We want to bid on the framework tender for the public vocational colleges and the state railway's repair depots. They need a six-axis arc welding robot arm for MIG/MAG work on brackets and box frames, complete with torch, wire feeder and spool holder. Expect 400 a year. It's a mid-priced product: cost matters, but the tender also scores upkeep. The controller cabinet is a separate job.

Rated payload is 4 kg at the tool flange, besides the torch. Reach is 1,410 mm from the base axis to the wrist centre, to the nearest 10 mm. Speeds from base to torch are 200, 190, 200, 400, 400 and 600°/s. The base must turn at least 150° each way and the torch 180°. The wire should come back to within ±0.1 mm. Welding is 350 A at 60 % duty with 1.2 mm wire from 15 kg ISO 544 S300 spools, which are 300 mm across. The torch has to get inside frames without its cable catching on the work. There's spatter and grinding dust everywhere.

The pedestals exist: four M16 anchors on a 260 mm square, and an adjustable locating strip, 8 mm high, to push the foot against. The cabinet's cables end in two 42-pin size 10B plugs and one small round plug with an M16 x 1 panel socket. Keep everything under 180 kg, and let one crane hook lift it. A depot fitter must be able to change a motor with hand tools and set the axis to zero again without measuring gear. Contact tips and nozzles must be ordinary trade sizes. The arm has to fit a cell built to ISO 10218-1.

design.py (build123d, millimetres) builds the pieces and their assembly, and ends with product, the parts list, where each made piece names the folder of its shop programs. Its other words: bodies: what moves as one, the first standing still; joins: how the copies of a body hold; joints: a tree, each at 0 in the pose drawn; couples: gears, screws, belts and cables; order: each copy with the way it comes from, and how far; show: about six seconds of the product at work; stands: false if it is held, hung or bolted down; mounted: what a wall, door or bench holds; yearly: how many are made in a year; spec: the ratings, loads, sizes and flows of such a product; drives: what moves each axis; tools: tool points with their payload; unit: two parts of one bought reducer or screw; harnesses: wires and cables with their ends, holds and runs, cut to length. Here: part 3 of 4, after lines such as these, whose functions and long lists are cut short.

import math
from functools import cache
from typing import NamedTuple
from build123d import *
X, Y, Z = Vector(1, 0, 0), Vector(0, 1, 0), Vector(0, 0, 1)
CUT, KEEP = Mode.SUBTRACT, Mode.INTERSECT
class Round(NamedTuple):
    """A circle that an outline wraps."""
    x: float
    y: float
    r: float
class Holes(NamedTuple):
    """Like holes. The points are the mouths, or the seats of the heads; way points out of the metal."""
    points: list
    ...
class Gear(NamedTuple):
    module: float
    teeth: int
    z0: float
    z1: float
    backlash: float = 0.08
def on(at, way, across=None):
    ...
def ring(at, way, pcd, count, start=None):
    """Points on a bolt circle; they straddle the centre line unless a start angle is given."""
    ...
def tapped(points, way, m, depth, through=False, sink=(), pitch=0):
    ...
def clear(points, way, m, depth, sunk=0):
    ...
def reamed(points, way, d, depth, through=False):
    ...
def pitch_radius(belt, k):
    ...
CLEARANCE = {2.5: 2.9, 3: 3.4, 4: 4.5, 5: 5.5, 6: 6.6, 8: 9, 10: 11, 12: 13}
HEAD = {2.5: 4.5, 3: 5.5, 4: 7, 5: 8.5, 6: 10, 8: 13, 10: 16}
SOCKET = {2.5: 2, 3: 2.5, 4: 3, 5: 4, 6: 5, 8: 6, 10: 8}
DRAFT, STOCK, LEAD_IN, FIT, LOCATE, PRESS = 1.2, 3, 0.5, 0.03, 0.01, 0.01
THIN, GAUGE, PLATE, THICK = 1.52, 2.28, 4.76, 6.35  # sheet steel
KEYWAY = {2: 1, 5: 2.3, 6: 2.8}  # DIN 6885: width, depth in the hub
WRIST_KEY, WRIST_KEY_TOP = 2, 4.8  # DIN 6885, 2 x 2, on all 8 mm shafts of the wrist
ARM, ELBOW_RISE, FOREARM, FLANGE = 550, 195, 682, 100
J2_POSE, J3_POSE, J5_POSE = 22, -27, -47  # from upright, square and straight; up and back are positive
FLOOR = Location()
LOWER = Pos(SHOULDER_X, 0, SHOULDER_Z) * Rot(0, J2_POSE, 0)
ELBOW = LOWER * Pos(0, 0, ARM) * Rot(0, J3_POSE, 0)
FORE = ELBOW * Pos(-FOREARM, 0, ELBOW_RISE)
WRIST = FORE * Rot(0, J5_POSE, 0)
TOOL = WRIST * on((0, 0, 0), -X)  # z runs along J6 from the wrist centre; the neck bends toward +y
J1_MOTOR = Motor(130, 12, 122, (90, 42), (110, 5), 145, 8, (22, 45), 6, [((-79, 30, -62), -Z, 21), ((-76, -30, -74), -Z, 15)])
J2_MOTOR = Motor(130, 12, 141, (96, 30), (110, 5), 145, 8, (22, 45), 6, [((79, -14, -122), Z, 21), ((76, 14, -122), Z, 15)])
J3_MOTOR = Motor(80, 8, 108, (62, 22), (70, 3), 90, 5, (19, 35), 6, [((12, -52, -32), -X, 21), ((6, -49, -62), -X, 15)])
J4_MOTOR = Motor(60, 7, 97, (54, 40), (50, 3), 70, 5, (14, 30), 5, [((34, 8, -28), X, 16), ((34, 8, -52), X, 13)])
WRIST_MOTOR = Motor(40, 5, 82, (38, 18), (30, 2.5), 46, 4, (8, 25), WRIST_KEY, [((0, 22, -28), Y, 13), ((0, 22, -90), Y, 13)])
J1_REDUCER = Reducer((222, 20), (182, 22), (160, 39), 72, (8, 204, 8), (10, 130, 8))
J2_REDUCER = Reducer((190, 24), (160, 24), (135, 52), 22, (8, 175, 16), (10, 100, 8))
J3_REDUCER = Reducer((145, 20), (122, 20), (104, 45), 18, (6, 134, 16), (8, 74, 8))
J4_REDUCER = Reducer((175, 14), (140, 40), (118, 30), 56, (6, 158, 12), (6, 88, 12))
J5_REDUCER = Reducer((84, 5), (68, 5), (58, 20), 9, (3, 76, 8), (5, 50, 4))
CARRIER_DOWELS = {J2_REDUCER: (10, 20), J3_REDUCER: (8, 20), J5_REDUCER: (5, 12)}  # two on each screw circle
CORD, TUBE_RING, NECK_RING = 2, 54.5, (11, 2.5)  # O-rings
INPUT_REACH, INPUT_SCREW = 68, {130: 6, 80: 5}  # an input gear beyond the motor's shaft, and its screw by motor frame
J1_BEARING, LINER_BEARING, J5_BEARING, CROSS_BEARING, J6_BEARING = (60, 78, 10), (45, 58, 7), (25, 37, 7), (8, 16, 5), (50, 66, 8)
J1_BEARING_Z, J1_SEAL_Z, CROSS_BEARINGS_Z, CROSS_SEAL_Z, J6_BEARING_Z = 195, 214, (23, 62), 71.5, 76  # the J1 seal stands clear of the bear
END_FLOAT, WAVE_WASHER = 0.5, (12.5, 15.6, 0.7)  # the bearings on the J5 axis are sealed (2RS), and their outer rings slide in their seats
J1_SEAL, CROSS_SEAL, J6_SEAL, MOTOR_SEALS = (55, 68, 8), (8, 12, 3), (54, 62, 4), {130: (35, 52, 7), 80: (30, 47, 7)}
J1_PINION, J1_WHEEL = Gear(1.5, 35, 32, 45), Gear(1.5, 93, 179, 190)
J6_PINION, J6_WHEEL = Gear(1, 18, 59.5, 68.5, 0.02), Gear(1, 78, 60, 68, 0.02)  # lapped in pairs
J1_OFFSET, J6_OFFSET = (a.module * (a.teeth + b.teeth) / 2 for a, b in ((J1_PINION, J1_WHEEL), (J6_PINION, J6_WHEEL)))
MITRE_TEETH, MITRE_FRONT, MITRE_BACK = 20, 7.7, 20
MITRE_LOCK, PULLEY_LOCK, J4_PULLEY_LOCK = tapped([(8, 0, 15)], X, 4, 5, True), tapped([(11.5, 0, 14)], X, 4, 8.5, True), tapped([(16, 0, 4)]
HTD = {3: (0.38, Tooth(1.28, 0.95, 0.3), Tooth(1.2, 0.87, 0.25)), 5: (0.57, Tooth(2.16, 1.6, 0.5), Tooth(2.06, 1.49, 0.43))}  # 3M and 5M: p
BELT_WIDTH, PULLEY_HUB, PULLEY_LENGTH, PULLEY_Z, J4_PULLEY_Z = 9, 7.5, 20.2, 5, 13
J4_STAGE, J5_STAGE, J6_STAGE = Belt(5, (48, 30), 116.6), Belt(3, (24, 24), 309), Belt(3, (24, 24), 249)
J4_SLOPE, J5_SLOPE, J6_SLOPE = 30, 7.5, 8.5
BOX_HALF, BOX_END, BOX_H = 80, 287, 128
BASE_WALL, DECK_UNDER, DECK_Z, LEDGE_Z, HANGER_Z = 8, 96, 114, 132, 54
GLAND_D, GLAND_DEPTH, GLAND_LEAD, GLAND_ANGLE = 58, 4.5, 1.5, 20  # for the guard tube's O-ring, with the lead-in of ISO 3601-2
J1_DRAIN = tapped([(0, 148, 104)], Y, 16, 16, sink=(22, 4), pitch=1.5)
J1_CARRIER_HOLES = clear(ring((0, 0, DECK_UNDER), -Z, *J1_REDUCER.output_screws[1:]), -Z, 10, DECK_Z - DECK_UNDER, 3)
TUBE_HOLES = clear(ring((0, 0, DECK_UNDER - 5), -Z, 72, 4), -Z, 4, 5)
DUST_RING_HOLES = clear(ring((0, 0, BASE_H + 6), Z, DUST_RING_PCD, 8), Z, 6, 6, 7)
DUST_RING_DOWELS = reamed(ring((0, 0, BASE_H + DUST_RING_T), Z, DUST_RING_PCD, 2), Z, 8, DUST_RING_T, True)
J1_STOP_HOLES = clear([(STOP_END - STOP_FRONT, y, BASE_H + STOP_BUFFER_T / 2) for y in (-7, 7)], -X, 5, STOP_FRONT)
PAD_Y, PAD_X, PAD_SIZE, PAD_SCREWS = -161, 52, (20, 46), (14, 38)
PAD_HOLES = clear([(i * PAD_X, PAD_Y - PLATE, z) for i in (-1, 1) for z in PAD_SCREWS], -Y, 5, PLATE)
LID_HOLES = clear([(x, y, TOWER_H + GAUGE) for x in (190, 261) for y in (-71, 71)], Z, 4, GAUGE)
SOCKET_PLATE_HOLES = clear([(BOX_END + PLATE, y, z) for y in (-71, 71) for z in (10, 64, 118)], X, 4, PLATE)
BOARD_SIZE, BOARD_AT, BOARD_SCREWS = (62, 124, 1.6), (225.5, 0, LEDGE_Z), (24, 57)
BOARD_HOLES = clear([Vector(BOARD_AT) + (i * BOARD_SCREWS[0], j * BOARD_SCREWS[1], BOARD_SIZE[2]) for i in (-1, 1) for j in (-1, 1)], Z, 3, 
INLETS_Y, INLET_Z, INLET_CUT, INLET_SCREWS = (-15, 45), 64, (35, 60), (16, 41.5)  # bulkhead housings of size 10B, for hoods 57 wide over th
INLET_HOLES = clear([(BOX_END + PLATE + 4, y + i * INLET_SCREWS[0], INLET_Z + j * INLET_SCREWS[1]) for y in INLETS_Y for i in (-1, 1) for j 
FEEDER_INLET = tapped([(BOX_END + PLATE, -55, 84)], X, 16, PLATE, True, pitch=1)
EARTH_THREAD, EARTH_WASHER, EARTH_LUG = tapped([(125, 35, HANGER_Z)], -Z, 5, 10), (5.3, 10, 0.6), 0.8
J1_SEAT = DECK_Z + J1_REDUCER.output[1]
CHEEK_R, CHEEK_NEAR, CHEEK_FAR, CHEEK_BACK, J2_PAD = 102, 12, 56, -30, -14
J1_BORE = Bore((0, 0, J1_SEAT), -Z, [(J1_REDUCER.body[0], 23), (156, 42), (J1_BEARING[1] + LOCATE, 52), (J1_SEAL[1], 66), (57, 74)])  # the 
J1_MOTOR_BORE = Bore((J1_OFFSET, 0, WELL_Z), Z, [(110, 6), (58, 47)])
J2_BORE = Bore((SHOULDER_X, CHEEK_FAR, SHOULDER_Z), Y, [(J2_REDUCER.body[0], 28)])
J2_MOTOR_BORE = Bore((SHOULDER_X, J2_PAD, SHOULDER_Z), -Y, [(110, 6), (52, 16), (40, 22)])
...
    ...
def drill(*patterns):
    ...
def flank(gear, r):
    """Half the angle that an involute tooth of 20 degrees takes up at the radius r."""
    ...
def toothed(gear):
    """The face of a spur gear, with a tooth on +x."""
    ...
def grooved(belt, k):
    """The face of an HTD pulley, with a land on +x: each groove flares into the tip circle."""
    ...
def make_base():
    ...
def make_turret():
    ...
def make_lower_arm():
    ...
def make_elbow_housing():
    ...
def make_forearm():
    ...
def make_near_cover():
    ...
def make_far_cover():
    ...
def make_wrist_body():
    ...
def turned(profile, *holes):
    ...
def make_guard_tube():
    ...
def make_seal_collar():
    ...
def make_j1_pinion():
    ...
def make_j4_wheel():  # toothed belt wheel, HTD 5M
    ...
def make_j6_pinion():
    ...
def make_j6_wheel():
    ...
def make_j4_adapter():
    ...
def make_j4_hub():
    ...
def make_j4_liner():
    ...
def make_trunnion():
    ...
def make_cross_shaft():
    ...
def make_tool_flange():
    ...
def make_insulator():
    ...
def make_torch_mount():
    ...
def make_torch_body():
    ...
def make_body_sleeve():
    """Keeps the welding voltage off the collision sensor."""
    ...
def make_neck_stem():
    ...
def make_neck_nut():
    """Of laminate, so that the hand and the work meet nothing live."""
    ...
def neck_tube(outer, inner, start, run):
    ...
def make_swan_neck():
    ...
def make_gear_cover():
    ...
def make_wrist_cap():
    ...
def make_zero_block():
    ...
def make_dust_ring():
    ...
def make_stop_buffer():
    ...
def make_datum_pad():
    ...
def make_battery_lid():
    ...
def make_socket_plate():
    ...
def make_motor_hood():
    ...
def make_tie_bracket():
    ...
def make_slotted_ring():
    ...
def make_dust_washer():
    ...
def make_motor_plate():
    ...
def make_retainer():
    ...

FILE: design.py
def make_guard_band():
    with BuildPart() as band:
        add(Rot(0, 0, GUARD_START) * Solid.revolve(Plane.XZ * outline(oblong(GUARD_R - GUARD_T, GUARD_R, 0, GUARD_WIDTH)), 270 - GUARD_START, Axis.Z))
        upright(outline(oblong(0, GUARD_TAIL, -GUARD_R, GUARD_T - GUARD_R)), 0, GUARD_WIDTH)
    return band.part


def make_battery_board():
    with BuildPart() as board:
        with BuildSketch():
            Rectangle(*BOARD_SIZE[:2])
            with GridLocations(2 * BOARD_SCREWS[0], 2 * BOARD_SCREWS[1], 2, 2):
                Circle(1.6, mode=CUT)
            with Locations((6, 23.2), (-6, -23.2)):  # for the cell holder
                Circle(1.3, mode=CUT)
        extrude(amount=BOARD_SIZE[2])
    return board.part


# ---------------------------------------------------------------- bought parts

@cache
def make_screw(kind, m, length):
    with BuildPart() as screw:
        add(spun([(0, 0), (m / 2, 0), (m / 2, 0.4 - length), (m / 2 - 0.4, -length), (0, -length)]))
        top = {"ISO4762": m, "ISO7380": 0.55 * m, "ISO4026": 0}[kind]
        if kind == "ISO4762":
            add(spun([(0, 0), (HEAD[m] / 2, 0), (HEAD[m] / 2, 0.9 * m), (0.45 * HEAD[m], m), (0, m)]))
        if kind == "ISO7380":
            add(spun([(0, 0), (0.95 * m, 0), (0.95 * m, 0.1 * m), (0.8 * m, 0.33 * m), (0.48 * m, top), (0, top)]))
        with BuildSketch(level(top)):
            RegularPolygon((SOCKET[m] if kind == "ISO4762" else 0.6 * m if top else 0.5 * m) / 2, 6, major_radius=False)
        extrude(amount=-0.5 * m, mode=CUT)
    return screw.part


def make_nut(m, flats, high, collar=0):
    with BuildPart() as nut:
        with BuildSketch():
            RegularPolygon(flats / 2, 6, major_radius=False)
            Circle(m / 2, mode=CUT)
        extrude(amount=high)
        if collar:
            add(spun([(m / 2, high), (0.47 * flats, high), (0.47 * flats, high + collar - 1), (0.4 * flats, high + collar), (m / 2, high + collar)]))
    return nut.part


def make_sleeve(inner, outer, length):
    return turned(oblong(inner / 2, outer / 2, 0, length))


def make_dowel(d, length):
    r, lead = d / 2, d / 10
    return turned([(0, 0), (r - lead, 0), (r, lead), (r, length - lead), (r - lead, length), (0, length)])


def raceway(inner, outer, width, gap):
    """Where a bearing's rings part: the balls and seals go with the outer ring, and run in a groove of the inner one."""
    land, groove = ((inner + k * (outer - inner)) / 2 + gap for k in (0.32, 0.22))
    low, high = 0.35 * width + gap / 2, 0.65 * width - gap / 2
    return [(land, 6 * gap), (land, low), (groove, low), (groove, high), (land, high), (land, width - 6 * gap)]


def make_inner_ring(inner, outer, width):
    return turned([(inner / 2, 0), *raceway(inner, outer, width, 0), (inner / 2, width)])


def make_outer_ring(inner, outer, width):
    race = (inner + 0.68 * (outer - inner)) / 2
    return turned([*raceway(inner, outer, width, 0.05), (race, width - 0.3), (race, width), (outer / 2, width), (outer / 2, 0), (race, 0), (race, 0.3)])


def make_lip_seal(inner, outer, width, dust_lip=False):
    section = [(0.2, 0), (1, 0), (1, 1), (0.75, 1), (0.75, 0.3), (0.35, 0.3), (0.35, 0.9), (0.2, 0.9), (0, 0.7), (0.2, 0.3), *[(0, 0.08)] * dust_lip]
    return turned([((inner + a * (outer - inner)) / 2, b * width) for a, b in section])


def make_o_ring(inner, cord=CORD):
    with BuildPart() as seal:
        Torus((inner + cord) / 2, cord / 2)
    return seal.part

@cache
def make_grease_plug(m=10, length=8, head=14):  # DIN 908; without a head, DIN 906
    with BuildPart() as plug:
        upright(disc(m / 2), -length, 0)
        if head:
            upright(disc(head / 2), 0, 3)
        with BuildSketch(level(3 if head else 0)):
            RegularPolygon(m / 4, 6, major_radius=False)
        extrude(amount=-m / 2, mode=CUT)
    return plug.part


@cache
def make_buffer():
    return turned([(0, -10), (3, -10), (3, 0), (12, 0), (11, 16, 3), (0, 16)])


@cache
def make_core_plug():
    return turned([(0, 0), (23.6, 0), (23.6, -11), (24.6, -11), (25.5, -8.6), (25, -8.2), (25, 0), (28, 0), (27, 1.5), (0, 1.5)])


@cache
def make_clip(d):
    """A rubber-lined P-clip: its screw is at the origin, and the bundle runs along y."""
    with BuildPart() as clip:
        upright(outline(oblong(-6, d / 2 + 8, -7, 7, 2)), 0, CLIP_LEG)
        across(disc(d / 2 + 2.2, d / 2 + 8, d / 2 + 2.3), -7, 7)
        across(disc(d / 2, d / 2 + 8, d / 2 + 2.3), -7, 7, CUT)
        drill(clear([(0, 0, CLIP_LEG)], Z, 5, CLIP_LEG))
    return clip.part


def rotor_section(m, gap):
    """Shaft, magnet drum and brake disc inside a motor."""
    r, a, b, c = m.shaft[0] / 2 + gap / 8, -0.2 * m.length, -0.62 * m.length, -0.8 * m.length
    return [(0, m.shaft[1]), (r, m.shaft[1]), (r, a + gap), (0.24 * m.frame + gap, a + gap), (0.24 * m.frame + gap, b - gap), (r, b - gap),
            (r, c + gap), (0.3 * m.frame + gap, c + gap), (0.3 * m.frame + gap, c - 4 - gap), (r, c - 4 - gap), (r, 1 - m.length - 3 * gap), (0, 1 - m.length - 3 * gap)]


def sockets(m, in_cap):
    for at, out, size in m.sockets:
        if (at[2] < -m.length) == in_cap:
            root = Vector(at) - out * 7
            inward = Vector(-math.copysign(1, at[0]), 0) if abs(at[0]) > abs(at[1]) else Vector(0, -math.copysign(1, at[1]))
            add(rod(size, at, -out, 14 if inward != -out else 7))
            if inward != -out:
                add(rod(12, root, inward, size / 2 + 8))


def make_motor(m):
    half, notch = m.frame / 2, m.pcd / math.sqrt(8) - HEAD[m.screw] / 2 - 1
    with BuildPart() as motor:
        with BuildSketch():
            Rectangle(m.frame, 2 * notch)
            Rectangle(2 * notch, m.frame)
        extrude(amount=-m.length)
        upright(outline(oblong(-half, half, -half, half, m.frame / 11)), -m.flange, 0)
        upright(disc((m.spigot[0] - FIT) / 2), 0, m.spigot[1])
        with BuildSketch(level(-0.7 * m.length)):  # joint of the brake housing
            Rectangle(m.frame + 2, m.frame + 2)
            Rectangle(m.frame - 1.2, m.frame - 1.2, mode=CUT)
        extrude(amount=-0.8, mode=CUT)
        sockets(m, False)
        add(spun(rotor_section(m, 0.4)), mode=CUT)
        drill(motor_holes(m))
    return motor.part


def make_encoder(m):
    r, back = m.cap[0] / 2, -m.length - m.cap[1]
    with BuildPart() as cap:
        add(spun([(0, -m.length), (r, -m.length), (r - 1, back, r / 8), (0.6 * r, back), (0.6 * r, back + 1), (0, back + 1)]))
        sockets(m, True)
        if m is J2_MOTOR:
            with BuildSketch(level(back)):  # cooling ribs
                with PolarLocations(r, 30):
                    Rectangle(6, 5)
            extrude(amount=m.cap[1] - 8, mode=CUT)
            add(rod(26, (r - 5, 0, -m.length), -Z, m.cap[1] - 2))
        if m is J4_MOTOR:
            upright(outline(oblong(-18, 2, 18, 34, 2)), back, back + 32)  # terminal cover
    return cap.part


def make_rotor(m):
    with BuildPart() as rotor:
        add(spun(rotor_section(m, 0)))
        keyed(m.key, WRIST_KEY_TOP if m is WRIST_MOTOR else m.shaft[0] / 2 + KEYWAY[m.key] - 0.3, 13, m.shaft[1] - 2)
        if m in (J2_MOTOR, J3_MOTOR):
            add(rod(INPUT_SCREW[m.frame], (0, 0, m.shaft[1]), -Z, 16), mode=CUT)
    return rotor.part


def make_encoder_plug():
    back = -J4_MOTOR.length - J4_MOTOR.cap[1]
    with BuildPart() as plug:
        upright(outline(oblong(-34, -27, -9, 17, 2)), back - 2, back + 24)
        upright(outline(oblong(-34, -10, -7, 19, 5)), back - 18, back)
        add(rod(12, (-22, 2, back), -Z, 32))
    return plug.part


def make_cycloid_case(u):
    flange, body, seat, low, top = u.flange[0] / 2, (u.body[0] - FIT) / 2, u.output[0] / 2 + 0.1, -u.body[1], u.output[1] - 4
    groove, nose = u.body[0] / 2 - 0.75 * CORD, u.body[0] / 2 - 1
    with BuildPart() as case:
        add(spun([(seat, low), (body - 1, low), (body, low + 1), (body, -9), (groove, -9), (groove, -6), (body, -6), (body, 0), (flange, 0), (flange, u.flange[1]), (nose, u.flange[1]), (nose, top),
                  (seat, top), (seat, 16.1), (seat + 4, 16.1), (seat + 4, -0.1), (seat, -0.1)]))
        drill(case_holes(u))
    return case.part


def face_ring_bore(u):
    """The ring lies between the grease and the screw holes."""
    return u.output_screws[1] - 30


def make_cycloid_carrier(u):
    r, low, top = (u.output[0] - FIT) / 2, 1 - u.body[1], u.output[1]
    groove = face_ring_bore(u) / 2 - 0.5
    with BuildPart() as carrier:
        add(spun([(u.bore / 2, low), (r, low), (r, 0), (r + 4, 0), (r + 4, 16), (r, 16), (r, top - 0.5), (r - 0.5, top),
                  (groove + 3, top), (groove + 3, top - 0.75 * CORD), (groove, top - 0.75 * CORD), (groove, top), (u.bore / 2, top)]))
        drill(output_threads(u))
        if u in CARRIER_DOWELS:
            drill(dowel_holes(u))
    return carrier.part


def make_input_gear(u, m):  # its teeth lie inside the reducer
    r, tip = m.shaft[0] / 2, m.shaft[1] + INPUT_REACH
    sleeve, stem, hole = MOTOR_SEALS[m.frame][0] / 2, u.bore / 2 - 0.4, CLEARANCE[INPUT_SCREW[m.frame]] / 2
    with BuildPart() as gear:
        add(spun([(r, 7), (sleeve, 7), (sleeve, m.shaft[1] + 1), (sleeve - 1.5, m.shaft[1] + 1.6), (stem, m.shaft[1] + 1.6), (stem, tip), (hole, tip), (hole, m.shaft[1]), (r, m.shaft[1])]))
        keyed(m.key, r + KEYWAY[m.key], 0, m.shaft[1] - 1, CUT)
    return gear.part


def make_centre_gear():
    hub, journal = J1_REDUCER.bore / 2 - 0.1, J1_BEARING[0] / 2
    with BuildPart() as gear:
        upright(toothed(J1_WHEEL), J1_WHEEL.z0, J1_WHEEL.z1)
        add(spun([(0, 150), (hub, 150), (hub, J1_SEAT + 21.1), (hub + 4, J1_SEAT + 21.1), (hub + 4, J1_WHEEL.z1), (journal + 2, J1_WHEEL.z1), (journal + 2, J1_BEARING_Z), (journal, J1_BEARING_Z), (journal, J1_BEARING_Z + 9.5), (0, J1_BEARING_Z + 9.5)]))
        upright(disc(28.2), 140, 210, CUT)
    return gear.part


def make_wave_case(u):
    low = -u.flange[1] if u is J5_REDUCER else 0
    with BuildPart() as case:
        upright(disc((u.body[0] - FIT) / 2), -u.body[1], u.output[1] - 3.5)
        upright(disc(u.flange[0] / 2), low, low + u.flange[1])
        upright(disc(u.output[0] / 2 + 0.1), 2, 50, CUT)
        upright(disc(u.output[0] / 2 + 3.1), 5.9, 12.1, CUT)  # crossed rollers
        upright(disc(u.bore / 2 - 0.45), -50, 50, CUT)
        drill(case_holes(u))
    return case.part


def make_wave_output(u):
    r, dowels = (u.output[0] - FIT) / 2, [dowel_holes(u)] if u in CARRIER_DOWELS else []
    return turned([(u.bore / 2 + 3, 2.3), (r, 2.3), (r, 6), (r + 3, 6), (r + 3, 12), (r, 12), (r, u.output[1]), (u.bore / 2, u.output[1]), (u.bore / 2, 6), (u.bore / 2 + 3, 6)], output_threads(u), *dowels)


def make_j4_input():
    return turned([(23, -J4_INPUT), (32 - FIT / 2, -J4_INPUT), (32 - FIT / 2, -40.4), (27.5, -40.4), (27.5, 2.1), (30.5, 2.1), (30.5, 5.9), (27.5, 5.9), (27.5, 29), (23, 29)], J4_INPUT_THREADS)


def make_j5_input():
    with BuildPart() as shaft:
        add(spun([(0, -26), (4, -26), (4, 2.1), (7, 2.1), (7, 5.9), (4, 5.9), (4, 12), (0, 12)]))
        keyed(WRIST_KEY, WRIST_KEY_TOP, -25, -13)
    return shaft.part


def make_cross_key():  # DIN 6885 form A
    with BuildPart() as key:
        with BuildSketch():
            SlotOverall(CROSS_KEY_LENGTH, WRIST_KEY)
        extrude(amount=WRIST_KEY)
    return key.part


def make_planetary_case():
    r = (PLANETARY_D - LOCATE) / 2
    with BuildPart() as case:
        with BuildSketch(level(PLANETARY_Z)):
            SlotCenterToCenter(2 * PLANETARY_EARS, EAR_POCKET - 2, rotation=90)
            Circle(r - 2, mode=CUT)
        extrude(amount=PLANETARY_HOLES.depth)
        add(spun([(4.05, 24), (r, 24), (r, CHAMBER_Z), (4.05, CHAMBER_Z), (4.05, 46), (11, 46), (11, 30), (4.05, 30)]))
        drill(PLANETARY_HOLES)
    return case.part


def make_planetary_input():
    with BuildPart() as shaft:
        add(spun([(0, 8), (4, 8), (4, 30.1), (6, 30.1), (6, 37.9), (0, 37.9)]))
        keyed(WRIST_KEY, WRIST_KEY_TOP, 9, 19)
    return shaft.part


def make_planetary_output():
    with BuildPart() as shaft:
        add(spun([(0, 38), (10.5, 38), (10.5, 45.9), (4, 45.9), (4, 75), (0, 75)]))
        keyed(WRIST_KEY, WRIST_KEY_TOP, 60, 74)
    return shaft.part


@cache
def make_mitre_gear():
    """Module 1; the apex of the pitch cone is the origin."""
    r, step = MITRE_TEETH / 2, 2 * math.pi / MITRE_TEETH
    virtual = Gear(1, MITRE_TEETH * math.sqrt(2), 0, 0, J6_PINION.backlash)
    half = [(r * math.tan(math.pi / 4 + math.atan(2 * h / virtual.teeth)), flank(virtual, virtual.teeth / 2 + h) * math.sqrt(2) - 0.003) for h in (-1.25, -0.6, 0, 0.5, 1)]
    spots = [Vector(q * math.cos(k * step + a), q * math.sin(k * step + a), r) for k in range(MITRE_TEETH) for q, a in [*((q, -a) for q, a in half), *half[::-1]]]
    with BuildPart() as gear:
        loft([Face(Wire.make_polygon([p * size for p in spots])) for size in (0.6, 1.15)], ruled=True)
        add(spun([(4, MITRE_FRONT), (6.4, MITRE_FRONT), (7.9, 6.2), (11.2, 8.8), (8.8, 11.2), (4, 11.2)]), mode=KEEP)
        add(spun([(4, 11), (8, 11), (8, MITRE_BACK - 1), (5.4, MITRE_BACK - 1), (5.4, MITRE_BACK), (4, MITRE_BACK)]))
        keyed(WRIST_KEY, 4 + KEYWAY[WRIST_KEY], 0, MITRE_BACK, CUT)
        drill(MITRE_LOCK)
    return gear.part


def make_pulley(belt, motor, thread):
    r, seat = pitch_radius(belt, 1) - HTD[belt.pitch][0], motor.shaft[0] / 2
    with BuildPart() as pulley:
        upright(grooved(belt, 1), PULLEY_HUB, PULLEY_LENGTH)
        upright(disc(round(0.7 * r)), 0, PULLEY_HUB)
        for z in (PULLEY_HUB, PULLEY_LENGTH - 1.2):
            upright(disc(round(r + 0.6 * belt.pitch)), z, z + 1.2)
        upright(disc(seat), 0, PULLEY_LENGTH, CUT)
        keyed(motor.key, seat + KEYWAY[motor.key], 0, PULLEY_LENGTH, CUT)
        drill(thread)
    return pulley.part


def half_belt(belt):
    """The lengths of the pitch line on one side: round the driven pulley, straight, round the motor pulley."""
    r0, r1 = pitch_radius(belt, 0), pitch_radius(belt, 1)
    wrap = math.acos((r1 - r0) / belt.span)
    return r0 * wrap, belt.span * math.sin(wrap), r1 * (math.pi - wrap)


def make_belt(belt):
    """Round the driven pulley at the origin and the motor pulley at x = span."""
    (r0, r1), (first, straight, _) = (pitch_radius(belt, k) for k in (0, 1)), half_belt(belt)
    land, _, tooth = HTD[belt.pitch]

    def spot(s, h):
        turn = min(s, first) / r0 + max(s - first - straight, 0) / r1
        share = min(max(s - first, 0) / straight, 1)
        r = r0 + (r1 - r0) * share + h
        return Vector(belt.span * share - r * math.cos(turn), r * math.sin(turn))

    foot, root, sag = 0.02 - land, tooth.r + tooth.blend, tooth.blend * (1 - math.sqrt(0.5))
    blend = [(root, foot), (tooth.r + sag, foot - sag), (tooth.r, foot - tooth.blend)]
    form = [*((-s, h) for s, h in blend), (0, foot - tooth.deep), *blend[::-1]]
    half = [[spot((k + 0.5) * belt.pitch + s, h) for s, h in form] for k in range(round(sum(half_belt(belt)) / belt.pitch))]
    teeth, edges = half + [[Vector(p.X, -p.Y) for p in points[::-1]] for points in half[::-1]], []
    for k, points in enumerate(teeth):
        edges += [Edge.make_line(teeth[k - 1][-1], points[0]), *(Edge.make_three_point_arc(*points[i:i + 3]) for i in (0, 2, 4))]
    with BuildPart() as loop:
        back = outline([Round(0, 0, r0 + 2 * land), Round(belt.span, 0, r1 + 2 * land)]).outer_wire()
        upright(Face(back, [Wire(edges)]), -BELT_WIDTH / 2, BELT_WIDTH / 2)
    return loop.part


@cache
def make_inlet():
    with BuildPart() as inlet:
        upright(outline(oblong(-21.5, 21.5, -46.5, 46.5, 4)), 0, 4)
        upright(outline(oblong(-19, 19, -35, 35, 4)), 4, 27)
        upright(outline(oblong(-17, 17, -29, 29, 3)), -8, 0)
        upright(outline(oblong(-16, 16, -32, 32, 3)), 16, 27, CUT)
        with Locations((0, 0, 20)):
            with GridLocations(4.5, 7, 6, 7):
                Cylinder(0.8, 8)
        add([rod(4, (-22, y, 20), X, 5) for y in (-22, 22)] + [rod(4, (22, y, 20), -X, 5) for y in (-22, 22)])  # pegs for the hood's levers
        drill(clear([(i * INLET_SCREWS[0], j * INLET_SCREWS[1], 4) for i in (-1, 1) for j in (-1, 1)], Z, 4, 4))
    return inlet.part


def make_feeder_inlet():
    return turned([(0, -9), (8, -9), (8, 0), (12, 0), (12, 6), (10.5, 6), (10.5, 42), (5, 42), (5, 48), (0, 48)])


def make_feeder_frame():
    r = ROLL_D / 2
    roll = spun([(0, 0), (r, 0), (r, 7.2), (r - 0.7, 8), (r, 8.8), (r, 14), (6, 14), (6, 19), (0, 19)])
    (room, floor), nose, clamp = GAS_ROOM, LINER_NOSE / 2, CLIP_THREADS["torch"].points[0]
    socket = [*PIN_SOCKET, (0, 0), (0, 40), (nose, 40), (nose, floor + 0.8), (nose + 0.3, floor), GAS_ROOM, (room, PIN_SOCKET[0][1])]
    with BuildPart() as frame:
        across(outline(FEEDER_FRAME), -16, -8)
        upright(outline(oblong(4, 108, -16, 50, 4)), FEEDER_Z, FEEDER_Z + 8)
        upright(outline(oblong(4, 108, -16, -8)), FEEDER_Z + 4, FEEDER_Z + 24)
        along(outline(oblong(-12, 14, ELBOW_RISE - 13, ELBOW_RISE + 13, 4)), FEEDER_OUTLET, FEEDER_OUTLET + 40)  # torch connection
        add(on((FEEDER_OUTLET, 0, ELBOW_RISE), X) * spun(socket), mode=CUT)
        along(disc(11, 0, ELBOW_RISE), -20, FEEDER_OUTLET, CUT)
        across(outline(oblong(clamp.X - 7, -8, clamp.Z - 22, clamp.Z + 8, 3)), clamp.Y - 8, clamp.Y)  # arm for the cable's clip
        along(outline(oblong(-10, 8, ELBOW_RISE - 8, ELBOW_RISE + 8, 2)), 120, 134)
        along(disc(4, 0, ELBOW_RISE), 134, 170)  # wire inlet
        along(disc(1, 0, ELBOW_RISE), 120, 170, CUT)
        add([rod(10, (FEEDER_OUTLET + 9, 13, ELBOW_RISE), Y, 22), rod(7, GAS_WAY.points[0], -Z, 17)])  # welding stud, gas nipple
        add([rod(15, FEEDER_SOCKET, -Y, 12), rod(11, CRASH_SOCKET, X, 9)])
        add([on((x, -8, ELBOW_RISE + k * (r + 0.1)), Y) * roll for x in ROLLS_X for k in (-1, 1)])  # feed rolls, which the unit turns
        drill(FEEDER_HOLES, GEARBOX_HOLES, FEEDER_LOCK, GAS_WAY, CLIP_THREADS["torch"])
    return frame.part


def make_feeder_gearbox():
    with BuildPart() as box:
        across(outline(oblong(36, 116, 146, 186, 8)), -62, -16)
        across(outline([(62, 180), (122, 180), (122, 248, 6), (100, 248, 3)]), -54, -16)
        add(FEEDER_AXIS * rod(56, (0, 0, 0), -Z, 14))
        add(FEEDER_AXIS * rod(FEEDER_MOTOR[0] + 1, (0, 0, 0), Z, 100), mode=CUT)
        add(rod(14, (KNOB_X, KNOB_Y, KNOB_Z), -Z, 30))
        drill(GEARBOX_THREADS, KNOB_THREAD, FEED_MOTOR_HOLES._replace(points=[spot(FEEDER_AXIS, p) for p in FEED_MOTOR_HOLES.points], way=aim(FEEDER_AXIS, -Z)))
    return box.part


def make_feeder_motor():
    r, long = FEEDER_MOTOR[0] / 2 - 0.5, FEEDER_MOTOR[1]
    return turned([(0, 0), (r, 0), (r, 74), (r - 1, 75), (r, 76), (r, long, 3), (0, long)], FEED_MOTOR_THREADS)


def make_feeder_knob():
    return turned([(0, -12), (3, -12), (3, 0), (10, 0), (10, 26, 2), (0, 26)])


def make_sensor():  # the head, from SOCKET_Z on, tilts 8 degrees on springs
    z, r, half = SENSOR_Z, HEAD_BORE / 2, HEAD_SLIT / 2
    with BuildPart() as sensor:
        upright(outline(oblong(-8, 8, 14, 27, 2)), HEAD_Z - 11, HEAD_Z)
        add(spun([(r, z), (22, z), (22, SOCKET_Z - 2), (19, SOCKET_Z), (19, HEAD_Z), (r, HEAD_Z), (r, SOCKET_Z), (17, SOCKET_Z - 4), (17, z + 15), (r, z + 12)]))
        add(Rot(0, 0, 215) * Solid.revolve(Plane.XZ * outline(oblong(17.2, 19, HEAD_Z, NUT_Z - 4)), 110, Axis.Z))  # tongue under the switch
        upright(outline(oblong(-half, half, 0, 30)), HEAD_Z - 12, HEAD_Z, CUT)
        upright(outline(oblong(-20, 20, 0, 30)), HEAD_Z - 13, HEAD_Z - 12, CUT)
        upright(outline(oblong(-2.01, 2.01, -16.5, 0)), HEAD_Z - 9, HEAD_Z, CUT)
        upright(outline(oblong(-6, 6, -39, -20, 3)), z, z + 4)
        add(on(Z * (z + 14) + SENSOR_FRONT * 21.5, SENSOR_FRONT, Z) * make_screw("ISO7380", 6, 3))
        drill(SENSOR_THREADS, HEAD_CLAMP, HEAD_THREAD)
    return sensor.part


def make_sensor_housing():
    z = SENSOR_Z
    with BuildPart() as housing:
        add(spun(oblong(22, 28, z + 24, z + 55)))
        along(outline([(28.5, z + 0.5), (39, z + 0.5), (40, z + 50), (34, z + 57), (28.5, z + 57), (28.5, z + 54), (24, z + 54), (24, z + 25), (28.5, z + 25)]), -11, 11)
        add([on(Z * (z + h) + SENSOR_FRONT * 27.7, SENSOR_FRONT, Z) * make_screw("ISO7380", 4, 3) for h in (36, 48)])
    return housing.part


def make_sensor_switch():
    with BuildPart() as switch:
        upright(outline(oblong(-7, 7, -37, -19, 3)), HEAD_Z - 4, NUT_Z - 5)
    return switch.part


@cache
def make_mount_bush():
    r, thick = BUSH_SHOULDER[0] / 2, BUSH_SHOULDER[1]
    return turned([(2.1, -14), (2.97, -14), (2.97, 0), (r, 0), (r, thick), (2.1, thick)])


def make_grommet():  # takes the cables' pull and bending before the torch
    r, back, front = INSULATOR[0][0], INSULATOR[0][1], INSULATOR[-1][1]
    section = [(9, back), (11.5, back - 4), (r, back - 4), (r + 1.5, back), (r, back), (r, front), (r + 3, front), (r + 3, front + 2), (9, front + 2)]
    return turned(section, Holes([Vector(0, GROMMET_SIDE, front + 2)], Z, 2.5, front - back + 6))


def make_fork_grommet():  # keeps the torch cable off the casting, and spatter out of the motor bay
    r, wall = FORK_WINDOW / 2, MOTOR_BAY[0][0] - FORK_END
    return turned([(12.5, -2.5, 4), (r + 2.5, -2.5), (r + 2.5, 0), (r, 0), (r, wall), (r + 1.5, wall), (r, wall + 2.5), (12.5, wall + 2.5, 4)])


def make_hood_grommet():
    inner, r = (d / 2 for d in HOOD_GROMMET)
    return turned([(inner, 2.5, 2), (r + 2.5, 2.5), (r + 2.5, 0), (r, 0), (r, -THIN), (r + 1.5, -THIN), (r, -THIN - 2.5), (inner, -THIN - 2.5, 2)])


def make_neck_liner():  # the gas passes the flats of its nipple
    with BuildPart() as liner:
        upright(outline(oblong(-5.2, 5.2, -2.2, 2.2, 2)), 230.1, NECK_STEM[0][1])
        upright(disc(1), 229, 233, CUT)
        add(neck_tube(*WIRE_LINER[::-1], SOCKET_Z + LINER_BUTT, 73.9))
    return liner.part


def make_wire_liner():  # its head; the spiral goes on as a member of the torch cable, and through the torch's pin to the neck liner
    inner, outer = (d / 2 for d in WIRE_LINER)
    return turned([(inner, -PIN_BARREL), (outer, -PIN_BARREL), (outer, PIN_NOSE), *LINER_HEAD, (inner, LINER_HEAD[-1][1] - 2)])


def make_power_pin():
    with BuildPart() as pin:
        revolve(Plane.XZ * outline(POWER_PIN), Axis.Z)
        upright(outline(oblong(-8, 8, 6, 8)), PIN_FLAT - 2.6, PIN_FLAT + 2.6, CUT)  # the lock screw bears on this flat, against twist and pull
        drill(PIN_GAS_WAYS)
    return pin.part


def make_pin_boot():
    return turned(oblong(9, 10.4, -PIN_BARREL, -1))


def make_tip_holder():
    with BuildPart() as holder:
        add(spun(TIP_HOLDER))
        for y in (-7, 5):  # spanner flats
            upright(outline(oblong(-6, 6, y, y + 2)), 73, 82, CUT)
        drill(TIP_THREAD, *GAS_HOLES)
    return holder.part


def make_nozzle_sleeve():
    return turned(NOZZLE_SLEEVE)


def make_nozzle():
    return turned(NOZZLE, NOZZLE_THREAD)


def make_contact_tip():  # M6, for 1.2 mm wire
    return turned([(0.65, 76), (1.5, 74), (3, 74), (3, 82), (4, 82), (4, 102), (2, WIRE_TIP), (0.65, WIRE_TIP)])


# ---------------------------------------------------------------- places

def motor_holes(m):
    return clear(ring((0, 0, -m.flange), -Z, m.pcd, 4), -Z, m.screw, m.flange)


def case_holes(u):
    way = -Z if u is J5_REDUCER else Z
    return clear(ring(way * u.flange[1], way, *u.case_screws[1:]), way, u.case_screws[0], u.flange[1])


def output_threads(u):
    return tapped(ring((0, 0, u.output[1]), Z, *u.output_screws[1:]), Z, u.output_screws[0], 2 * u.output_screws[0] + 1)


def dowel_holes(u):
    d, length = CARRIER_DOWELS[u]
    return reamed(ring((0, 0, u.output[1]), Z, u.output_screws[1], 2, 0), Z, d, length / 2)


def spot(frame, *at):
    return (frame * Pos(*at)).position


def aim(frame, way):
    return spot(frame, way) - frame.position


def lock(thread, shaft, length):
    """A set screw whose tip bears at the radius shaft."""
    return thread._replace(points=[Z * p.Z + thread.way * (shaft + length) for p in thread.points])


J1_UNIT, J2_UNIT, J3_UNIT = on(J1_BORE.at, -Z), on(J2_BORE.at, Y), ELBOW * on(J3_BORE.at, Y)
J2_CARRIER, J3_CARRIER = LOWER * on((0, CHEEK_FAR, 0), Y), LOWER * on((0, CHEEK_FAR, ARM), Y)
J4_UNIT, J5_UNIT, J6_UNIT = ELBOW * on((J4_SEAT, 0, ELBOW_RISE), -X), FORE * on((0, J5_FLANGE, 0), -Y), TOOL * Pos(-J6_OFFSET, 0, 0)
HUB, J4_GEAR, J5_OUTPUT = J4_UNIT * Pos(0, 0, J4_REDUCER.output[1]), J4_UNIT * Pos(0, 0, -J4_INPUT), WRIST * on((0, J5_FLANGE, 0), -Y)
M1, M2, M3, M4 = on(J1_MOTOR_BORE.at, -Z), on(J2_MOTOR_BORE.at, Y), ELBOW * on(J3_MOTOR_BORE.at, Y), ELBOW * on(J4_MOTOR_AT, -X)
M5, M6 = FORE * on(J5_MOTOR_AT, Y), FORE * on(J6_MOTOR_AT, -Y, -X)
J4_SHAFT, J6_SHAFT = M4 * Rot(0, 0, 180 / J4_STAGE.teeth[1]), J6_UNIT * Rot(0, 0, 180 / J6_PINION.teeth)
ADAPTER = ELBOW * on(J4_MOTOR_AT, X)
CROSS = FORE * on((0, 0, 0), -Y)
MITRES = [WRIST * on((0, -J6_OFFSET, 0), Y) * Rot(0, 0, 180 / MITRE_TEETH), J6_UNIT]
J5_BELT, J6_BELT = FORE * on((0, J5_SEAT + PULLEY_Z, 0), Y) * Rot(0, 0, -J5_SLOPE), FORE * on((0, J6_SEAT - PULLEY_Z, 0), -Y) * Rot(0, 0, J6_SLOPE)
J4_PULLEY, J4_BELT = J4_SHAFT * Pos(0, 0, J4_PULLEY_Z), M4 * Rot(0, 0, 180 - J4_SLOPE) * Pos(-J4_STAGE.span, 0, J4_PULLEY_Z)
CROSS_KEYED = CROSS * Rot(0, 0, -J5_POSE - 180 / MITRE_TEETH)
PULLEYS = [J5_BELT, J5_BELT * Pos(J5_STAGE.span, 0, 0), CROSS_KEYED * Pos(0, 0, PULLEY_Z - J6_SEAT), J6_BELT * Pos(J6_STAGE.span, 0, 0)]
ON_PULLEY = Pos(0, 0, (PULLEY_HUB + PULLEY_LENGTH) / 2)
PINS = [TOOL * Pos(0, 0, SOCKET_Z), ELBOW * on((FEEDER_OUTLET, 0, ELBOW_RISE), X, -Z)]
GUIDE = SPOOL * Rot(0, 0, GUIDE_TURN)
OUTLET = GUIDE * on((GUIDE_BEND + GUIDE_RADIUS + THICK, *NIPPLE_AT), X)

PORTS = [frame * on(p, h.way) for frame, h in ((FLOOR, J1_PORT), (FLOOR, J2_PORTS), (ELBOW, J3_PORT), (ELBOW, J4_PORT), *((LOWER, h) for h in ARM_PORTS), (FLOOR, J1_VENT),
                                              *((WRIST, h) for h in (J6_PORT, *MITRE_PORTS))) for p in h.points]
BUFFERS = [LOWER * on(p, h.way) for h in (FRONT_BUFFERS, BACK_BUFFERS) for p in h.points]
CLIP_PLACES = {name: frame * on(at, way, loop) for name, (frame, at, way, loop, _) in CLIPS.items()}
BRACKET_PLACES = {name: frame * on(at, way, leg) for name, (frame, at, way, leg) in BRACKETS.items()}
CLIP_HOLE, BRACKET_HOLES = clear([(0, 0, CLIP_LEG)], Z, 5, CLIP_LEG), clear([(x, 0, GAUGE) for x in BRACKET_SCREWS], Z, 5, GAUGE)

CAP, BUTTON, SET = "ISO4762", "ISO7380", "ISO4026"
# Screws are of class 12.9 and go in with thread locker, which also seals the through holes of the gear chambers; the flat joints of these chambers have liquid gasket
SCREWS = {  # kind, thread, length, frame, holes, body
    "Pad screw": (BUTTON, 5, 12, FLOOR, PAD_HOLES, "base"),
    "Dust ring screw": (CAP, 6, 16, FLOOR, DUST_RING_HOLES, "base"),
    "J1 stop screw": (BUTTON, 5, 10, FLOOR, J1_STOP_HOLES, "base"),
    "J1 carrier screw": (CAP, 10, 35, FLOOR, J1_CARRIER_HOLES, "base"),
    "Tube screw": (CAP, 4, 12, FLOOR, TUBE_HOLES, "base"),
    "Board screw": (CAP, 3, 8, FLOOR, BOARD_HOLES, "base"),
    "Lid screw": (CAP, 4, 10, FLOOR, LID_HOLES, "base"),
    "Socket plate screw": (CAP, 4, 12, FLOOR, SOCKET_PLATE_HOLES, "base"),
    "Inlet screw": (CAP, 4, 8, FLOOR, INLET_HOLES, "base"),
    "Earth screw": (CAP, 5, 10, Pos(0, 0, -EARTH_WASHER[2] - EARTH_LUG), EARTH_THREAD, "base"),  # clamps the earth wire's lug
    "Base clip screw": (CAP, 5, 10, CLIP_PLACES["base"], CLIP_HOLE, "base"),
    "J1 case screw": (CAP, 8, 35, J1_UNIT, case_holes(J1_REDUCER), "turret"),
    "J1 motor screw": (CAP, 8, 25, M1, motor_holes(J1_MOTOR), "turret"),
    "J2 case screw": (CAP, 8, 40, J2_UNIT, case_holes(J2_REDUCER), "turret"),
    "J2 motor screw": (CAP, 8, 25, M2, motor_holes(J2_MOTOR), "turret"),
    "Hood screw": (CAP, 4, 10, FLOOR, HOOD_HOLES, "turret"),
    "Post screw": (CAP, 8, 16, FLOOR, POST_HOLES, "turret"),
    "Guard screw": (BUTTON, 4, 8, GUIDE, GUARD_HOLES, "turret"),
    "Horn clip screw": (CAP, 5, 10, CLIP_PLACES["horn"], CLIP_HOLE, "turret"),
    "Well bracket screw": (CAP, 5, 10, BRACKET_PLACES["well"], BRACKET_HOLES, "turret"),
    "J1 pinion screw": (SET, 6, 6, M1, lock(J1_PINION_LOCK, 13.5, 6), "J1 rotor"),
    "J2 gear screw": (CAP, 6, 80, M2, clear([(0, 0, J2_MOTOR.shaft[1] + INPUT_REACH)], Z, 6, INPUT_REACH), "J2 rotor"),
    "J3 gear screw": (CAP, 5, 80, M3, clear([(0, 0, J3_MOTOR.shaft[1] + INPUT_REACH)], Z, 5, INPUT_REACH), "J3 rotor"),
    "J2 carrier screw": (CAP, 10, 40, LOWER * Pos(0, J2_WASHER[2], 0), J2_CARRIER_HOLES, "lower arm"),
    "J3 carrier screw": (CAP, 8, 35, LOWER * Pos(0, J3_WASHER[2], 0), J3_CARRIER_HOLES, "lower arm"),
    "Low clip screw": (CAP, 5, 10, CLIP_PLACES["low"], CLIP_HOLE, "lower arm"),
    "High clip screw": (CAP, 5, 10, CLIP_PLACES["high"], CLIP_HOLE, "lower arm"),
    "J3 case screw": (CAP, 6, 35, J3_UNIT, case_holes(J3_REDUCER), "elbow"),
    "J3 motor screw": (CAP, 5, 18, M3, motor_holes(J3_MOTOR), "elbow"),
    "J4 case screw": (CAP, 6, 25, J4_UNIT, case_holes(J4_REDUCER), "elbow"),
    "J4 motor screw": (CAP, 5, 16, M4, motor_holes(J4_MOTOR), "elbow"),
    "Gear cover screw": (CAP, 5, 20, ELBOW, GEAR_COVER_HOLES._replace(points=GEAR_COVER_HOLES.points[:-3]), "elbow"),
    "Short adapter screw": (CAP, 5, 14, ADAPTER * Pos(0, 0, ADAPTER_WASHER[2]), ADAPTER_HOLES._replace(points=ADAPTER_HOLES.points[:1]), "elbow"),
    "Long adapter screw": (CAP, 5, 25, ADAPTER * Pos(0, 0, ADAPTER_WASHER[2]), ADAPTER_HOLES._replace(points=ADAPTER_HOLES.points[1:]), "elbow"),
    "Slotted ring screw": (CAP, 3, 8, ELBOW, SLOTTED_RING_HOLES, "elbow"),
    "Top block screw": (CAP, 4, 18, ELBOW, TOP_BLOCK_HOLES, "elbow"),
    "Side block screw": (CAP, 4, 18, ELBOW, SIDE_BLOCK_HOLES, "elbow"),
    "Feeder pad screw": (BUTTON, 6, 20, ELBOW * Pos(0, 0, PAD_WASHER[2]), FEEDER_PAD_HOLES, "elbow"),
    "Gearbox screw": (CAP, 5, 16, ELBOW, GEARBOX_HOLES, "elbow"),
    "Feed motor screw": (CAP, 4, 16, ELBOW * FEEDER_AXIS, FEED_MOTOR_HOLES, "elbow"),
    "Feeder screw": (CAP, 6, 20, ELBOW, FEEDER_HOLES, "elbow"),
    "Lug clip screw": (CAP, 5, 10, CLIP_PLACES["lug"], CLIP_HOLE, "elbow"),
    "Case clip screw": (CAP, 5, 10, CLIP_PLACES["case"], CLIP_HOLE, "elbow"),
    "Torch clip screw": (CAP, 5, 10, CLIP_PLACES["torch"], CLIP_HOLE, "elbow"),
    "Liner bracket screw": (CAP, 5, 10, BRACKET_PLACES["liner"], BRACKET_HOLES, "elbow"),
    "J4 pulley screw": (SET, 4, 6, J4_PULLEY, lock(J4_PULLEY_LOCK, 9, 6), "J4 rotor"),
    "J4 wheel screw": (CAP, 4, 16, J4_GEAR, J4_WHEEL_HOLES, "J4 input"),
    "Hub screw": (CAP, 6, 18, HUB, HUB_HOLES, "forearm"),
    "Liner screw": (BUTTON, 3, 10, HUB, LINER_HOLES, "forearm"),
    "Root screw": (CAP, 6, 22, FORE * Pos(-ROOT_WASHER[2], 0, 0), ROOT_HOLES, "forearm"),
    "J5 case screw": (CAP, 3, 12, J5_UNIT, case_holes(J5_REDUCER), "forearm"),
    "Trunnion screw": (CAP, 3, 8, CROSS, TRUNNION_HOLES, "forearm"),
    "J5 motor screw": (CAP, 4, 10, M5, motor_holes(WRIST_MOTOR), "forearm"),
    "J6 motor screw": (CAP, 4, 10, M6, motor_holes(WRIST_MOTOR), "forearm"),
    "J5 plate screw": (CAP, 4, 12, FORE, J5_PLATE_HOLES, "forearm"),
    "J6 plate screw": (CAP, 4, 12, FORE, J6_PLATE_HOLES, "forearm"),
    "Near cover screw": (CAP, 4, 12, FORE, NEAR_COVER_HOLES, "forearm"),
    "Far cover screw": (CAP, 4, 12, FORE, FAR_COVER_HOLES, "forearm"),
    "J5 input pulley screw": (SET, 4, 5, PULLEYS[0], lock(PULLEY_LOCK, WRIST_KEY_TOP, 5), "J5 input"),
    "J5 motor pulley screw": (SET, 4, 5, PULLEYS[1], lock(PULLEY_LOCK, WRIST_KEY_TOP, 5), "J5 rotor"),
    "Cross pulley screw": (SET, 4, 5, PULLEYS[2], lock(PULLEY_LOCK, WRIST_KEY_TOP, 5), "cross shaft"),
    "J6 motor pulley screw": (SET, 4, 5, PULLEYS[3], lock(PULLEY_LOCK, WRIST_KEY_TOP, 5), "J6 rotor"),
    "Cross mitre screw": (SET, 4, 3, MITRES[0], lock(MITRE_LOCK, WRIST_KEY_TOP, 3), "cross shaft"),
    "Input mitre screw": (SET, 4, 3, MITRES[1], lock(MITRE_LOCK, WRIST_KEY_TOP, 3), "J6 input"),
    "J6 pinion screw": (SET, 3, 3, J6_SHAFT, lock(J6_PINION_LOCK, WRIST_KEY_TOP, 3), "J6 pinion"),
    "Ear screw": (CAP, 5, 18, WRIST * Pos(0, -EAR_WASHER[2], 0), EAR_HOLES, "wrist"),
    "Planetary screw": (CAP, 5, 12, J6_UNIT, PLANETARY_HOLES, "wrist"),
    "Cap screw": (CAP, 3, 12, TOOL, CAP_HOLES, "wrist"),
    "Retainer screw": (CAP, 3, 8, TOOL, RETAINER_HOLES, "wrist"),
    "J6 wheel screw": (CAP, 2.5, 10, TOOL, J6_WHEEL_HOLES, "flange"),
    "Mount screw": (CAP, 4, 25, TOOL, MOUNT_HOLES, "flange"),
    "Sensor screw": (CAP, 4, 14, TOOL, SENSOR_HOLES, "flange"),
    "Body screw": (CAP, 5, 16, TOOL, HEAD_CLAMP, "flange"),
    "Torch pin screw": (SET, 5, 8, TOOL, PIN_LOCK, "flange"),
    "Feeder pin screw": (SET, 5, 8, ELBOW, FEEDER_LOCK, "elbow"),
}


def screws(name):
    kind, m, length, frame, holes, _ = SCREWS[name]
    return [frame * on(p, holes.way) * make_screw(kind, m, length) for p in holes.points]


def carrier_dowels(frame, u):
    holes = dowel_holes(u)
    return [frame * Pos(p - Z * holes.depth) * make_dowel(*CARRIER_DOWELS[u]) for p in holes.points]


def face_ring(u):
    return Pos(0, 0, u.output[1] - 0.375 * CORD) * make_o_ring(face_ring_bore(u))


def spigot_ring(u):
    return Pos(0, 0, -7.5) * make_o_ring(u.body[0] - 3.5)


if __name__ == "__main__":
    wrist_motor, wrist_rotor, wrist_encoder = make_motor(WRIST_MOTOR), make_rotor(WRIST_MOTOR), make_encoder(WRIST_MOTOR)
    assembly = Compound(children=[
        FLOOR * make_base(),  # Base-1
        *[on((i * PAD_X, PAD_Y, 0), -Y) * make_datum_pad() for i in (-1, 1)],  # Datum pad
        FLOOR * make_dust_ring(),  # Dust ring-1
        *[Pos(p - Z * 10) * make_dowel(DUST_RING_DOWELS.d, 20) for p in BASE_DOWELS[0].points],  # Ring dowel
        FLOOR * make_stop_buffer(),  # Stop buffer-1
        FLOOR * make_guard_tube(),  # Guard tube-1
        Pos(0, 0, DECK_UNDER + (GLAND_LEAD + GLAND_DEPTH) / 2) * make_o_ring(TUBE_RING),  # Tube O-ring-1
        on(EARTH_THREAD.points[0], -Z) * make_sleeve(*EARTH_WASHER),  # Earth washer-1
        FLOOR * make_battery_lid(),  # Battery lid-1
        Pos(BOARD_AT) * make_battery_board(),  # Battery board-1
        FLOOR * make_socket_plate(),  # Socket plate-1
        *[on((BOX_END + PLATE, y, INLET_Z), X) * make_inlet() for y in INLETS_Y],  # Inlet
        on(FEEDER_INLET.points[0], X) * make_feeder_inlet(),  # Feeder inlet-1
        CLIP_PLACES["base"] * make_clip(CLIPS["base"][4]),  # Base clip-1
        *[CLIP_PLACES[name] * make_clip(CLIPS[name][4]) for name in ARM_CLIPS],  # Clip
        *[place * make_tie_bracket() for place in BRACKET_PLACES.values()],  # Tie bracket
        *[place * make_grease_plug() for place in PORTS],  # Grease plug
        on(J1_DRAIN.points[0], Y) * make_grease_plug(J1_DRAIN.d, 12, 21),  # Drain plug-1
        WRIST * on(J6_VENT.points[0], Y) * make_grease_plug(J6_VENT.d, 8, 0),  # Vent plug-1

        FLOOR * make_turret(),  # Turret-1
        J1_UNIT * make_cycloid_case(J1_REDUCER),  # J1 reducer case-1
        J1_UNIT * make_cycloid_carrier(J1_REDUCER),  # J1 reducer carrier-1
        J1_UNIT * spigot_ring(J1_REDUCER),  # J1 case O-ring-1
        J1_UNIT * face_ring(J1_REDUCER),  # J1 carrier O-ring-1
        FLOOR * make_centre_gear(),  # J1 centre gear-1
        Pos(0, 0, J1_BEARING_Z) * make_inner_ring(*J1_BEARING),  # J1 bearing inner ring-1
        Pos(0, 0, J1_BEARING_Z) * make_outer_ring(*J1_BEARING),  # J1 bearing outer ring-1
        on((0, 0, J1_SEAL_Z), -Z) * make_lip_seal(*J1_SEAL, dust_lip=True),  # J1 seal-1
        FLOOR * make_seal_collar(),  # Seal collar-1
        M1 * make_motor(J1_MOTOR),  # J1 motor-1
        M1 * make_rotor(J1_MOTOR),  # J1 rotor-1
        M1 * make_encoder(J1_MOTOR),  # J1 encoder-1
        M1 * make_j1_pinion(),  # J1 pinion-1
        FLOOR * make_motor_hood(),  # Motor hood-1
        *[on(p, way) * make_hood_grommet() for p, way in zip(HOOD_EXITS, (Y, Z))],  # Hood grommet

        LOWER * make_lower_arm(),  # Lower arm-1
        J2_UNIT * make_cycloid_case(J2_REDUCER),  # J2 reducer case-1
        J2_CARRIER * make_cycloid_carrier(J2_REDUCER),  # J2 reducer carrier-1
        J2_UNIT * spigot_ring(J2_REDUCER),  # J2 case O-ring-1
        J2_CARRIER * face_ring(J2_REDUCER),  # J2 carrier O-ring-1
        M2 * make_input_gear(J2_REDUCER, J2_MOTOR),  # J2 input gear-1
        M2 * Pos(0, 0, J2_MOTOR_BORE.steps[1][1] - 7) * make_lip_seal(*MOTOR_SEALS[130]),  # J2 seal-1
        M2 * make_motor(J2_MOTOR),  # J2 motor-1
        M2 * make_rotor(J2_MOTOR),  # J2 rotor-1
        M2 * make_encoder(J2_MOTOR),  # J2 encoder-1
        *[LOWER * on(p, Y) * make_sleeve(*J2_WASHER) for p in J2_CARRIER_HOLES.points],  # J2 washer
        *[LOWER * on(p, Y) * make_sleeve(*J3_WASHER) for p in J3_CARRIER_HOLES.points],  # J3 washer
        *carrier_dowels(J2_CARRIER, J2_REDUCER),  # J2 dowel
        *carrier_dowels(J3_CARRIER, J3_REDUCER),  # J3 dowel
        *[place * make_buffer() for place in BUFFERS],  # Buffer
        *[LOWER * on(seat.at, Y) * make_core_plug() for seat in CORE_BORES],  # Core plug

        ELBOW * make_elbow_housing(),  # Elbow housing-1
        J3_UNIT * make_cycloid_case(J3_REDUCER),  # J3 reducer case-1
        J3_CARRIER * make_cycloid_carrier(J3_REDUCER),  # J3 reducer carrier-1
        J3_UNIT * spigot_ring(J3_REDUCER),  # J3 case O-ring-1
        J3_CARRIER * face_ring(J3_REDUCER),  # J3 carrier O-ring-1
        M3 * make_input_gear(J3_REDUCER, J3_MOTOR),  # J3 input gear-1
        M3 * Pos(0, 0, J3_MOTOR_BORE.steps[1][1] - 7) * make_lip_seal(*MOTOR_SEALS[80]),  # J3 seal-1
        M3 * make_motor(J3_MOTOR),  # J3 motor-1
        M3 * make_rotor(J3_MOTOR),  # J3 rotor-1
        M3 * make_encoder(J3_MOTOR),  # J3 encoder-1

        J4_UNIT * make_wave_case(J4_REDUCER),  # J4 reducer case-1
        J4_UNIT * make_wave_output(J4_REDUCER),  # J4 reducer output-1
        J4_UNIT * make_j4_input(),  # J4 reducer input-1
        J4_GEAR * make_j4_wheel(),  # J4 wheel-1
        J4_PULLEY * make_pulley(J4_STAGE, J4_MOTOR, J4_PULLEY_LOCK),  # J4 pulley-1
        J4_BELT * ON_PULLEY * make_belt(J4_STAGE),  # J4 belt-1
        ELBOW * make_gear_cover(),  # Gear cover-1
        ELBOW * on(Vector(BELT_WINDOW.at) - X * BELT_WINDOW.steps[0][1], X) * make_core_plug(),  # Window plug-1
        *[ELBOW * on(p - X * 2, -X) * make_dowel(4, 16) for p in COVER_DOWELS.points],  # Cover dowel
        ELBOW * on(LINER_BORE.at, -X) * make_inner_ring(*LINER_BEARING),  # Liner bearing inner ring-1
        ELBOW * on(LINER_BORE.at, -X) * make_outer_ring(*LINER_BEARING),  # Liner bearing outer ring-1
        ADAPTER * make_j4_adapter(),  # J4 adapter-1
        *[ADAPTER * Pos(p) * make_sleeve(*ADAPTER_WASHER) for p in ADAPTER_HOLES.points],  # Adapter washer
        M4 * make_motor(J4_MOTOR),  # J4 motor-1
        J4_SHAFT * make_rotor(J4_MOTOR),  # J4 rotor-1
        M4 * make_encoder(J4_MOTOR),  # J4 encoder-1
        M4 * make_encoder_plug(),  # J4 encoder cap-1
        HUB * make_j4_hub(),  # J4 hub-1
        HUB * Pos(HUB_DOWEL.points[0] - Z * 8) * make_dowel(HUB_DOWEL.d, 16),  # Root dowel-1
        HUB * make_j4_liner(),  # J4 liner-1
        ELBOW * on(J4_BORE.at, X) * make_dust_washer(),  # Dust washer-1
        ELBOW * on(J4_BORE.at, -X) * make_slotted_ring(),  # Slotted ring-1
        ELBOW * on((BLOCK_X, 0, ELBOW_RISE + BLOCK_SEAT), Z) * make_zero_block(),  # Zero block-1
        ELBOW * on((BLOCK_X, -BLOCK_SEAT, ELBOW_RISE), -Y) * make_zero_block(),  # Zero block-2

        FORE * make_forearm(),  # Forearm-1
        *[FORE * on(p, -X) * make_sleeve(*ROOT_WASHER) for p in ROOT_HOLES.points],  # Root washer
        FORE * on((FORK_END, 0, FORK_WINDOW_Z), X) * make_fork_grommet(),  # Fork grommet-1
        FORE * make_near_cover(),  # Near cover-1
        FORE * make_far_cover(),  # Far cover-1
        *[place * wrist_motor for place in (M5, M6)],  # Wrist motor
        *[place * Pos(0, 0, -PULLEY_Z) * wrist_rotor for place in PULLEYS[1::2]],  # Wrist rotor
        *[place * wrist_encoder for place in (M5, M6)],  # Wrist encoder
        *[place * make_motor_plate() for place in (M5, M6)],  # Motor plate
        *[place * make_pulley(J5_STAGE, WRIST_MOTOR, PULLEY_LOCK) for place in PULLEYS],  # Pulley
        J5_BELT * ON_PULLEY * make_belt(J5_STAGE),  # J5 belt-1
        J6_BELT * ON_PULLEY * make_belt(J6_STAGE),  # J6 belt-1
        J5_UNIT * make_wave_case(J5_REDUCER),  # J5 reducer case-1
        J5_OUTPUT * make_wave_output(J5_REDUCER),  # J5 reducer output-1
        J5_UNIT * Rot(0, 0, J5_SLOPE) * make_j5_input(),  # J5 reducer input-1
        CROSS * make_trunnion(),  # Trunnion-1
        CROSS * on((0, 0, CROSS_SEAL_Z), -Z) * make_lip_seal(*CROSS_SEAL),  # Cross seal-1
        CROSS * Pos(0, 0, -EAR_NEAR - J5_BEARING[2]) * make_inner_ring(*J5_BEARING),  # J5 bearing inner ring-1
        CROSS * Pos(0, 0, -EAR_NEAR - J5_BEARING[2]) * make_outer_ring(*J5_BEARING),  # J5 bearing outer ring-1

        WRIST * make_wrist_body(),  # Wrist body-1
        *[WRIST * on(p, -Y) * make_sleeve(*EAR_WASHER) for p in EAR_HOLES.points],  # Ear washer
        *carrier_dowels(J5_OUTPUT, J5_REDUCER),  # Ear dowel
        CROSS_KEYED * make_cross_shaft(),  # Cross shaft-1
        *[CROSS_KEYED * on((WRIST_KEY_TOP - WRIST_KEY, 0, z), X, Z) * make_cross_key() for z in CROSS_KEYS_Z],  # Cross key
        CROSS * Pos(0, 0, CROSS_SEAT[1] - WAVE_WASHER[2]) * make_sleeve(*WAVE_WASHER),  # Wave washer-1
        *[CROSS * Pos(0, 0, z) * make_inner_ring(*CROSS_BEARING) for z in CROSS_BEARINGS_Z],  # Cross bearing inner ring
        *[CROSS * Pos(0, 0, z) * make_outer_ring(*CROSS_BEARING) for z in CROSS_BEARINGS_Z],  # Cross bearing outer ring
        *[place * make_mitre_gear() for place in MITRES],  # Mitre gear

        J6_UNIT * make_planetary_case(),  # Planetary case-1
        J6_UNIT * make_planetary_input(),  # Planetary input-1
        J6_SHAFT * make_planetary_output(),  # Planetary output-1
        J6_SHAFT * make_j6_pinion(),  # J6 pinion-1
        TOOL * make_j6_wheel(),  # J6 wheel-1
        TOOL * make_wrist_cap(),  # Wrist cap-1
        TOOL * make_retainer(),  # Retainer-1
        TOOL * Pos(0, 0, J6_BEARING_Z) * make_inner_ring(*J6_BEARING),  # J6 bearing inner ring-1
        TOOL * Pos(0, 0, J6_BEARING_Z) * make_outer_ring(*J6_BEARING),  # J6 bearing outer ring-1
        TOOL * on((0, 0, BARREL_END + CAP_T), -Z) * make_lip_seal(*J6_SEAL),  # J6 seal-1
        TOOL * Pos(0, 0, CHAMBER_Z - J6_SEAL[2]) * make_lip_seal(*J6_SEAL),  # J6 seal-2
        TOOL * make_tool_flange(),  # Tool flange-1

        TOOL * Pos(FLANGE_DOWEL.points[0] - Z * 6) * make_dowel(4, 10),  # Flange dowel-1
        TOOL * make_insulator(),  # Insulator-1
        TOOL * make_grommet(),  # Grommet-1
        TOOL * make_torch_mount(),  # Torch mount-1
        TOOL * make_sensor(),  # Collision sensor-1
        TOOL * make_sensor_housing(),  # Sensor housing-1
        *[TOOL * Pos(0, 0, SENSOR_Z + z) * make_sleeve(44, 55, 3) for z in (21, 55)],  # Sensor boot ring
        TOOL * make_sensor_switch(),  # Sensor switch-1
        TOOL * make_torch_body(),  # Torch body-1
        TOOL * make_body_sleeve(),  # Body sleeve-1
        TOOL * on(BODY_KEY.points[0] + Y * 2.5, -Y) * make_dowel(BODY_KEY.d, 8),  # Body pin-1
        *[place * make_power_pin() for place in PINS],  # Power pin
        *[place * make_pin_boot() for place in PINS],  # Pin boot
        *[place * Pos(0, 0, PIN_RING_Z) * make_o_ring(*PIN_RING) for place in PINS],  # Pin O-ring
        PINS[1] * make_wire_liner(),  # Wire liner-1
        PINS[1] * Pos(0, 0, LINER_RING_Z) * make_o_ring(*LINER_RING),  # Liner O-ring-1
        *[TOOL * Pos(p) * make_mount_bush() for p in BUSH_HOLES.points],  # Mount bush
        *[TOOL * on(p, -Z) * make_sleeve(*MOUNT_WASHER) for p in MOUNT_HOLES.points],  # Mount washer
        TOOL * Pos(0, 0, NECK_STEM[0][1] - 1) * make_o_ring(*NECK_RING),  # Neck O-ring-1
        TOOL * make_neck_liner(),  # Neck liner-1
        TOOL * make_neck_stem(),  # Neck stem-1
        TOOL * on(NECK_KEY.points[0] - Y * 3.1, Y) * make_dowel(NECK_KEY.d, 6),  # Neck pin-1
        TOOL * Pos(0, 0, STEM_HOSE_Z) * make_sleeve(*STEM_HOSE),  # Stem hose-1
        TOOL * make_neck_nut(),  # Neck nut-1
        TOOL * make_swan_neck(),  # Swan neck-1
        TOOL * neck_tube(19, NECK_D + 0.1, 299, 11.5),  # Neck hose-1
        TOOL * TIP * make_nozzle_sleeve(),  # Nozzle sleeve-1
        TOOL * TIP * make_tip_holder(),  # Tip holder-1
        TOOL * TIP * make_contact_tip(),  # Contact tip-1
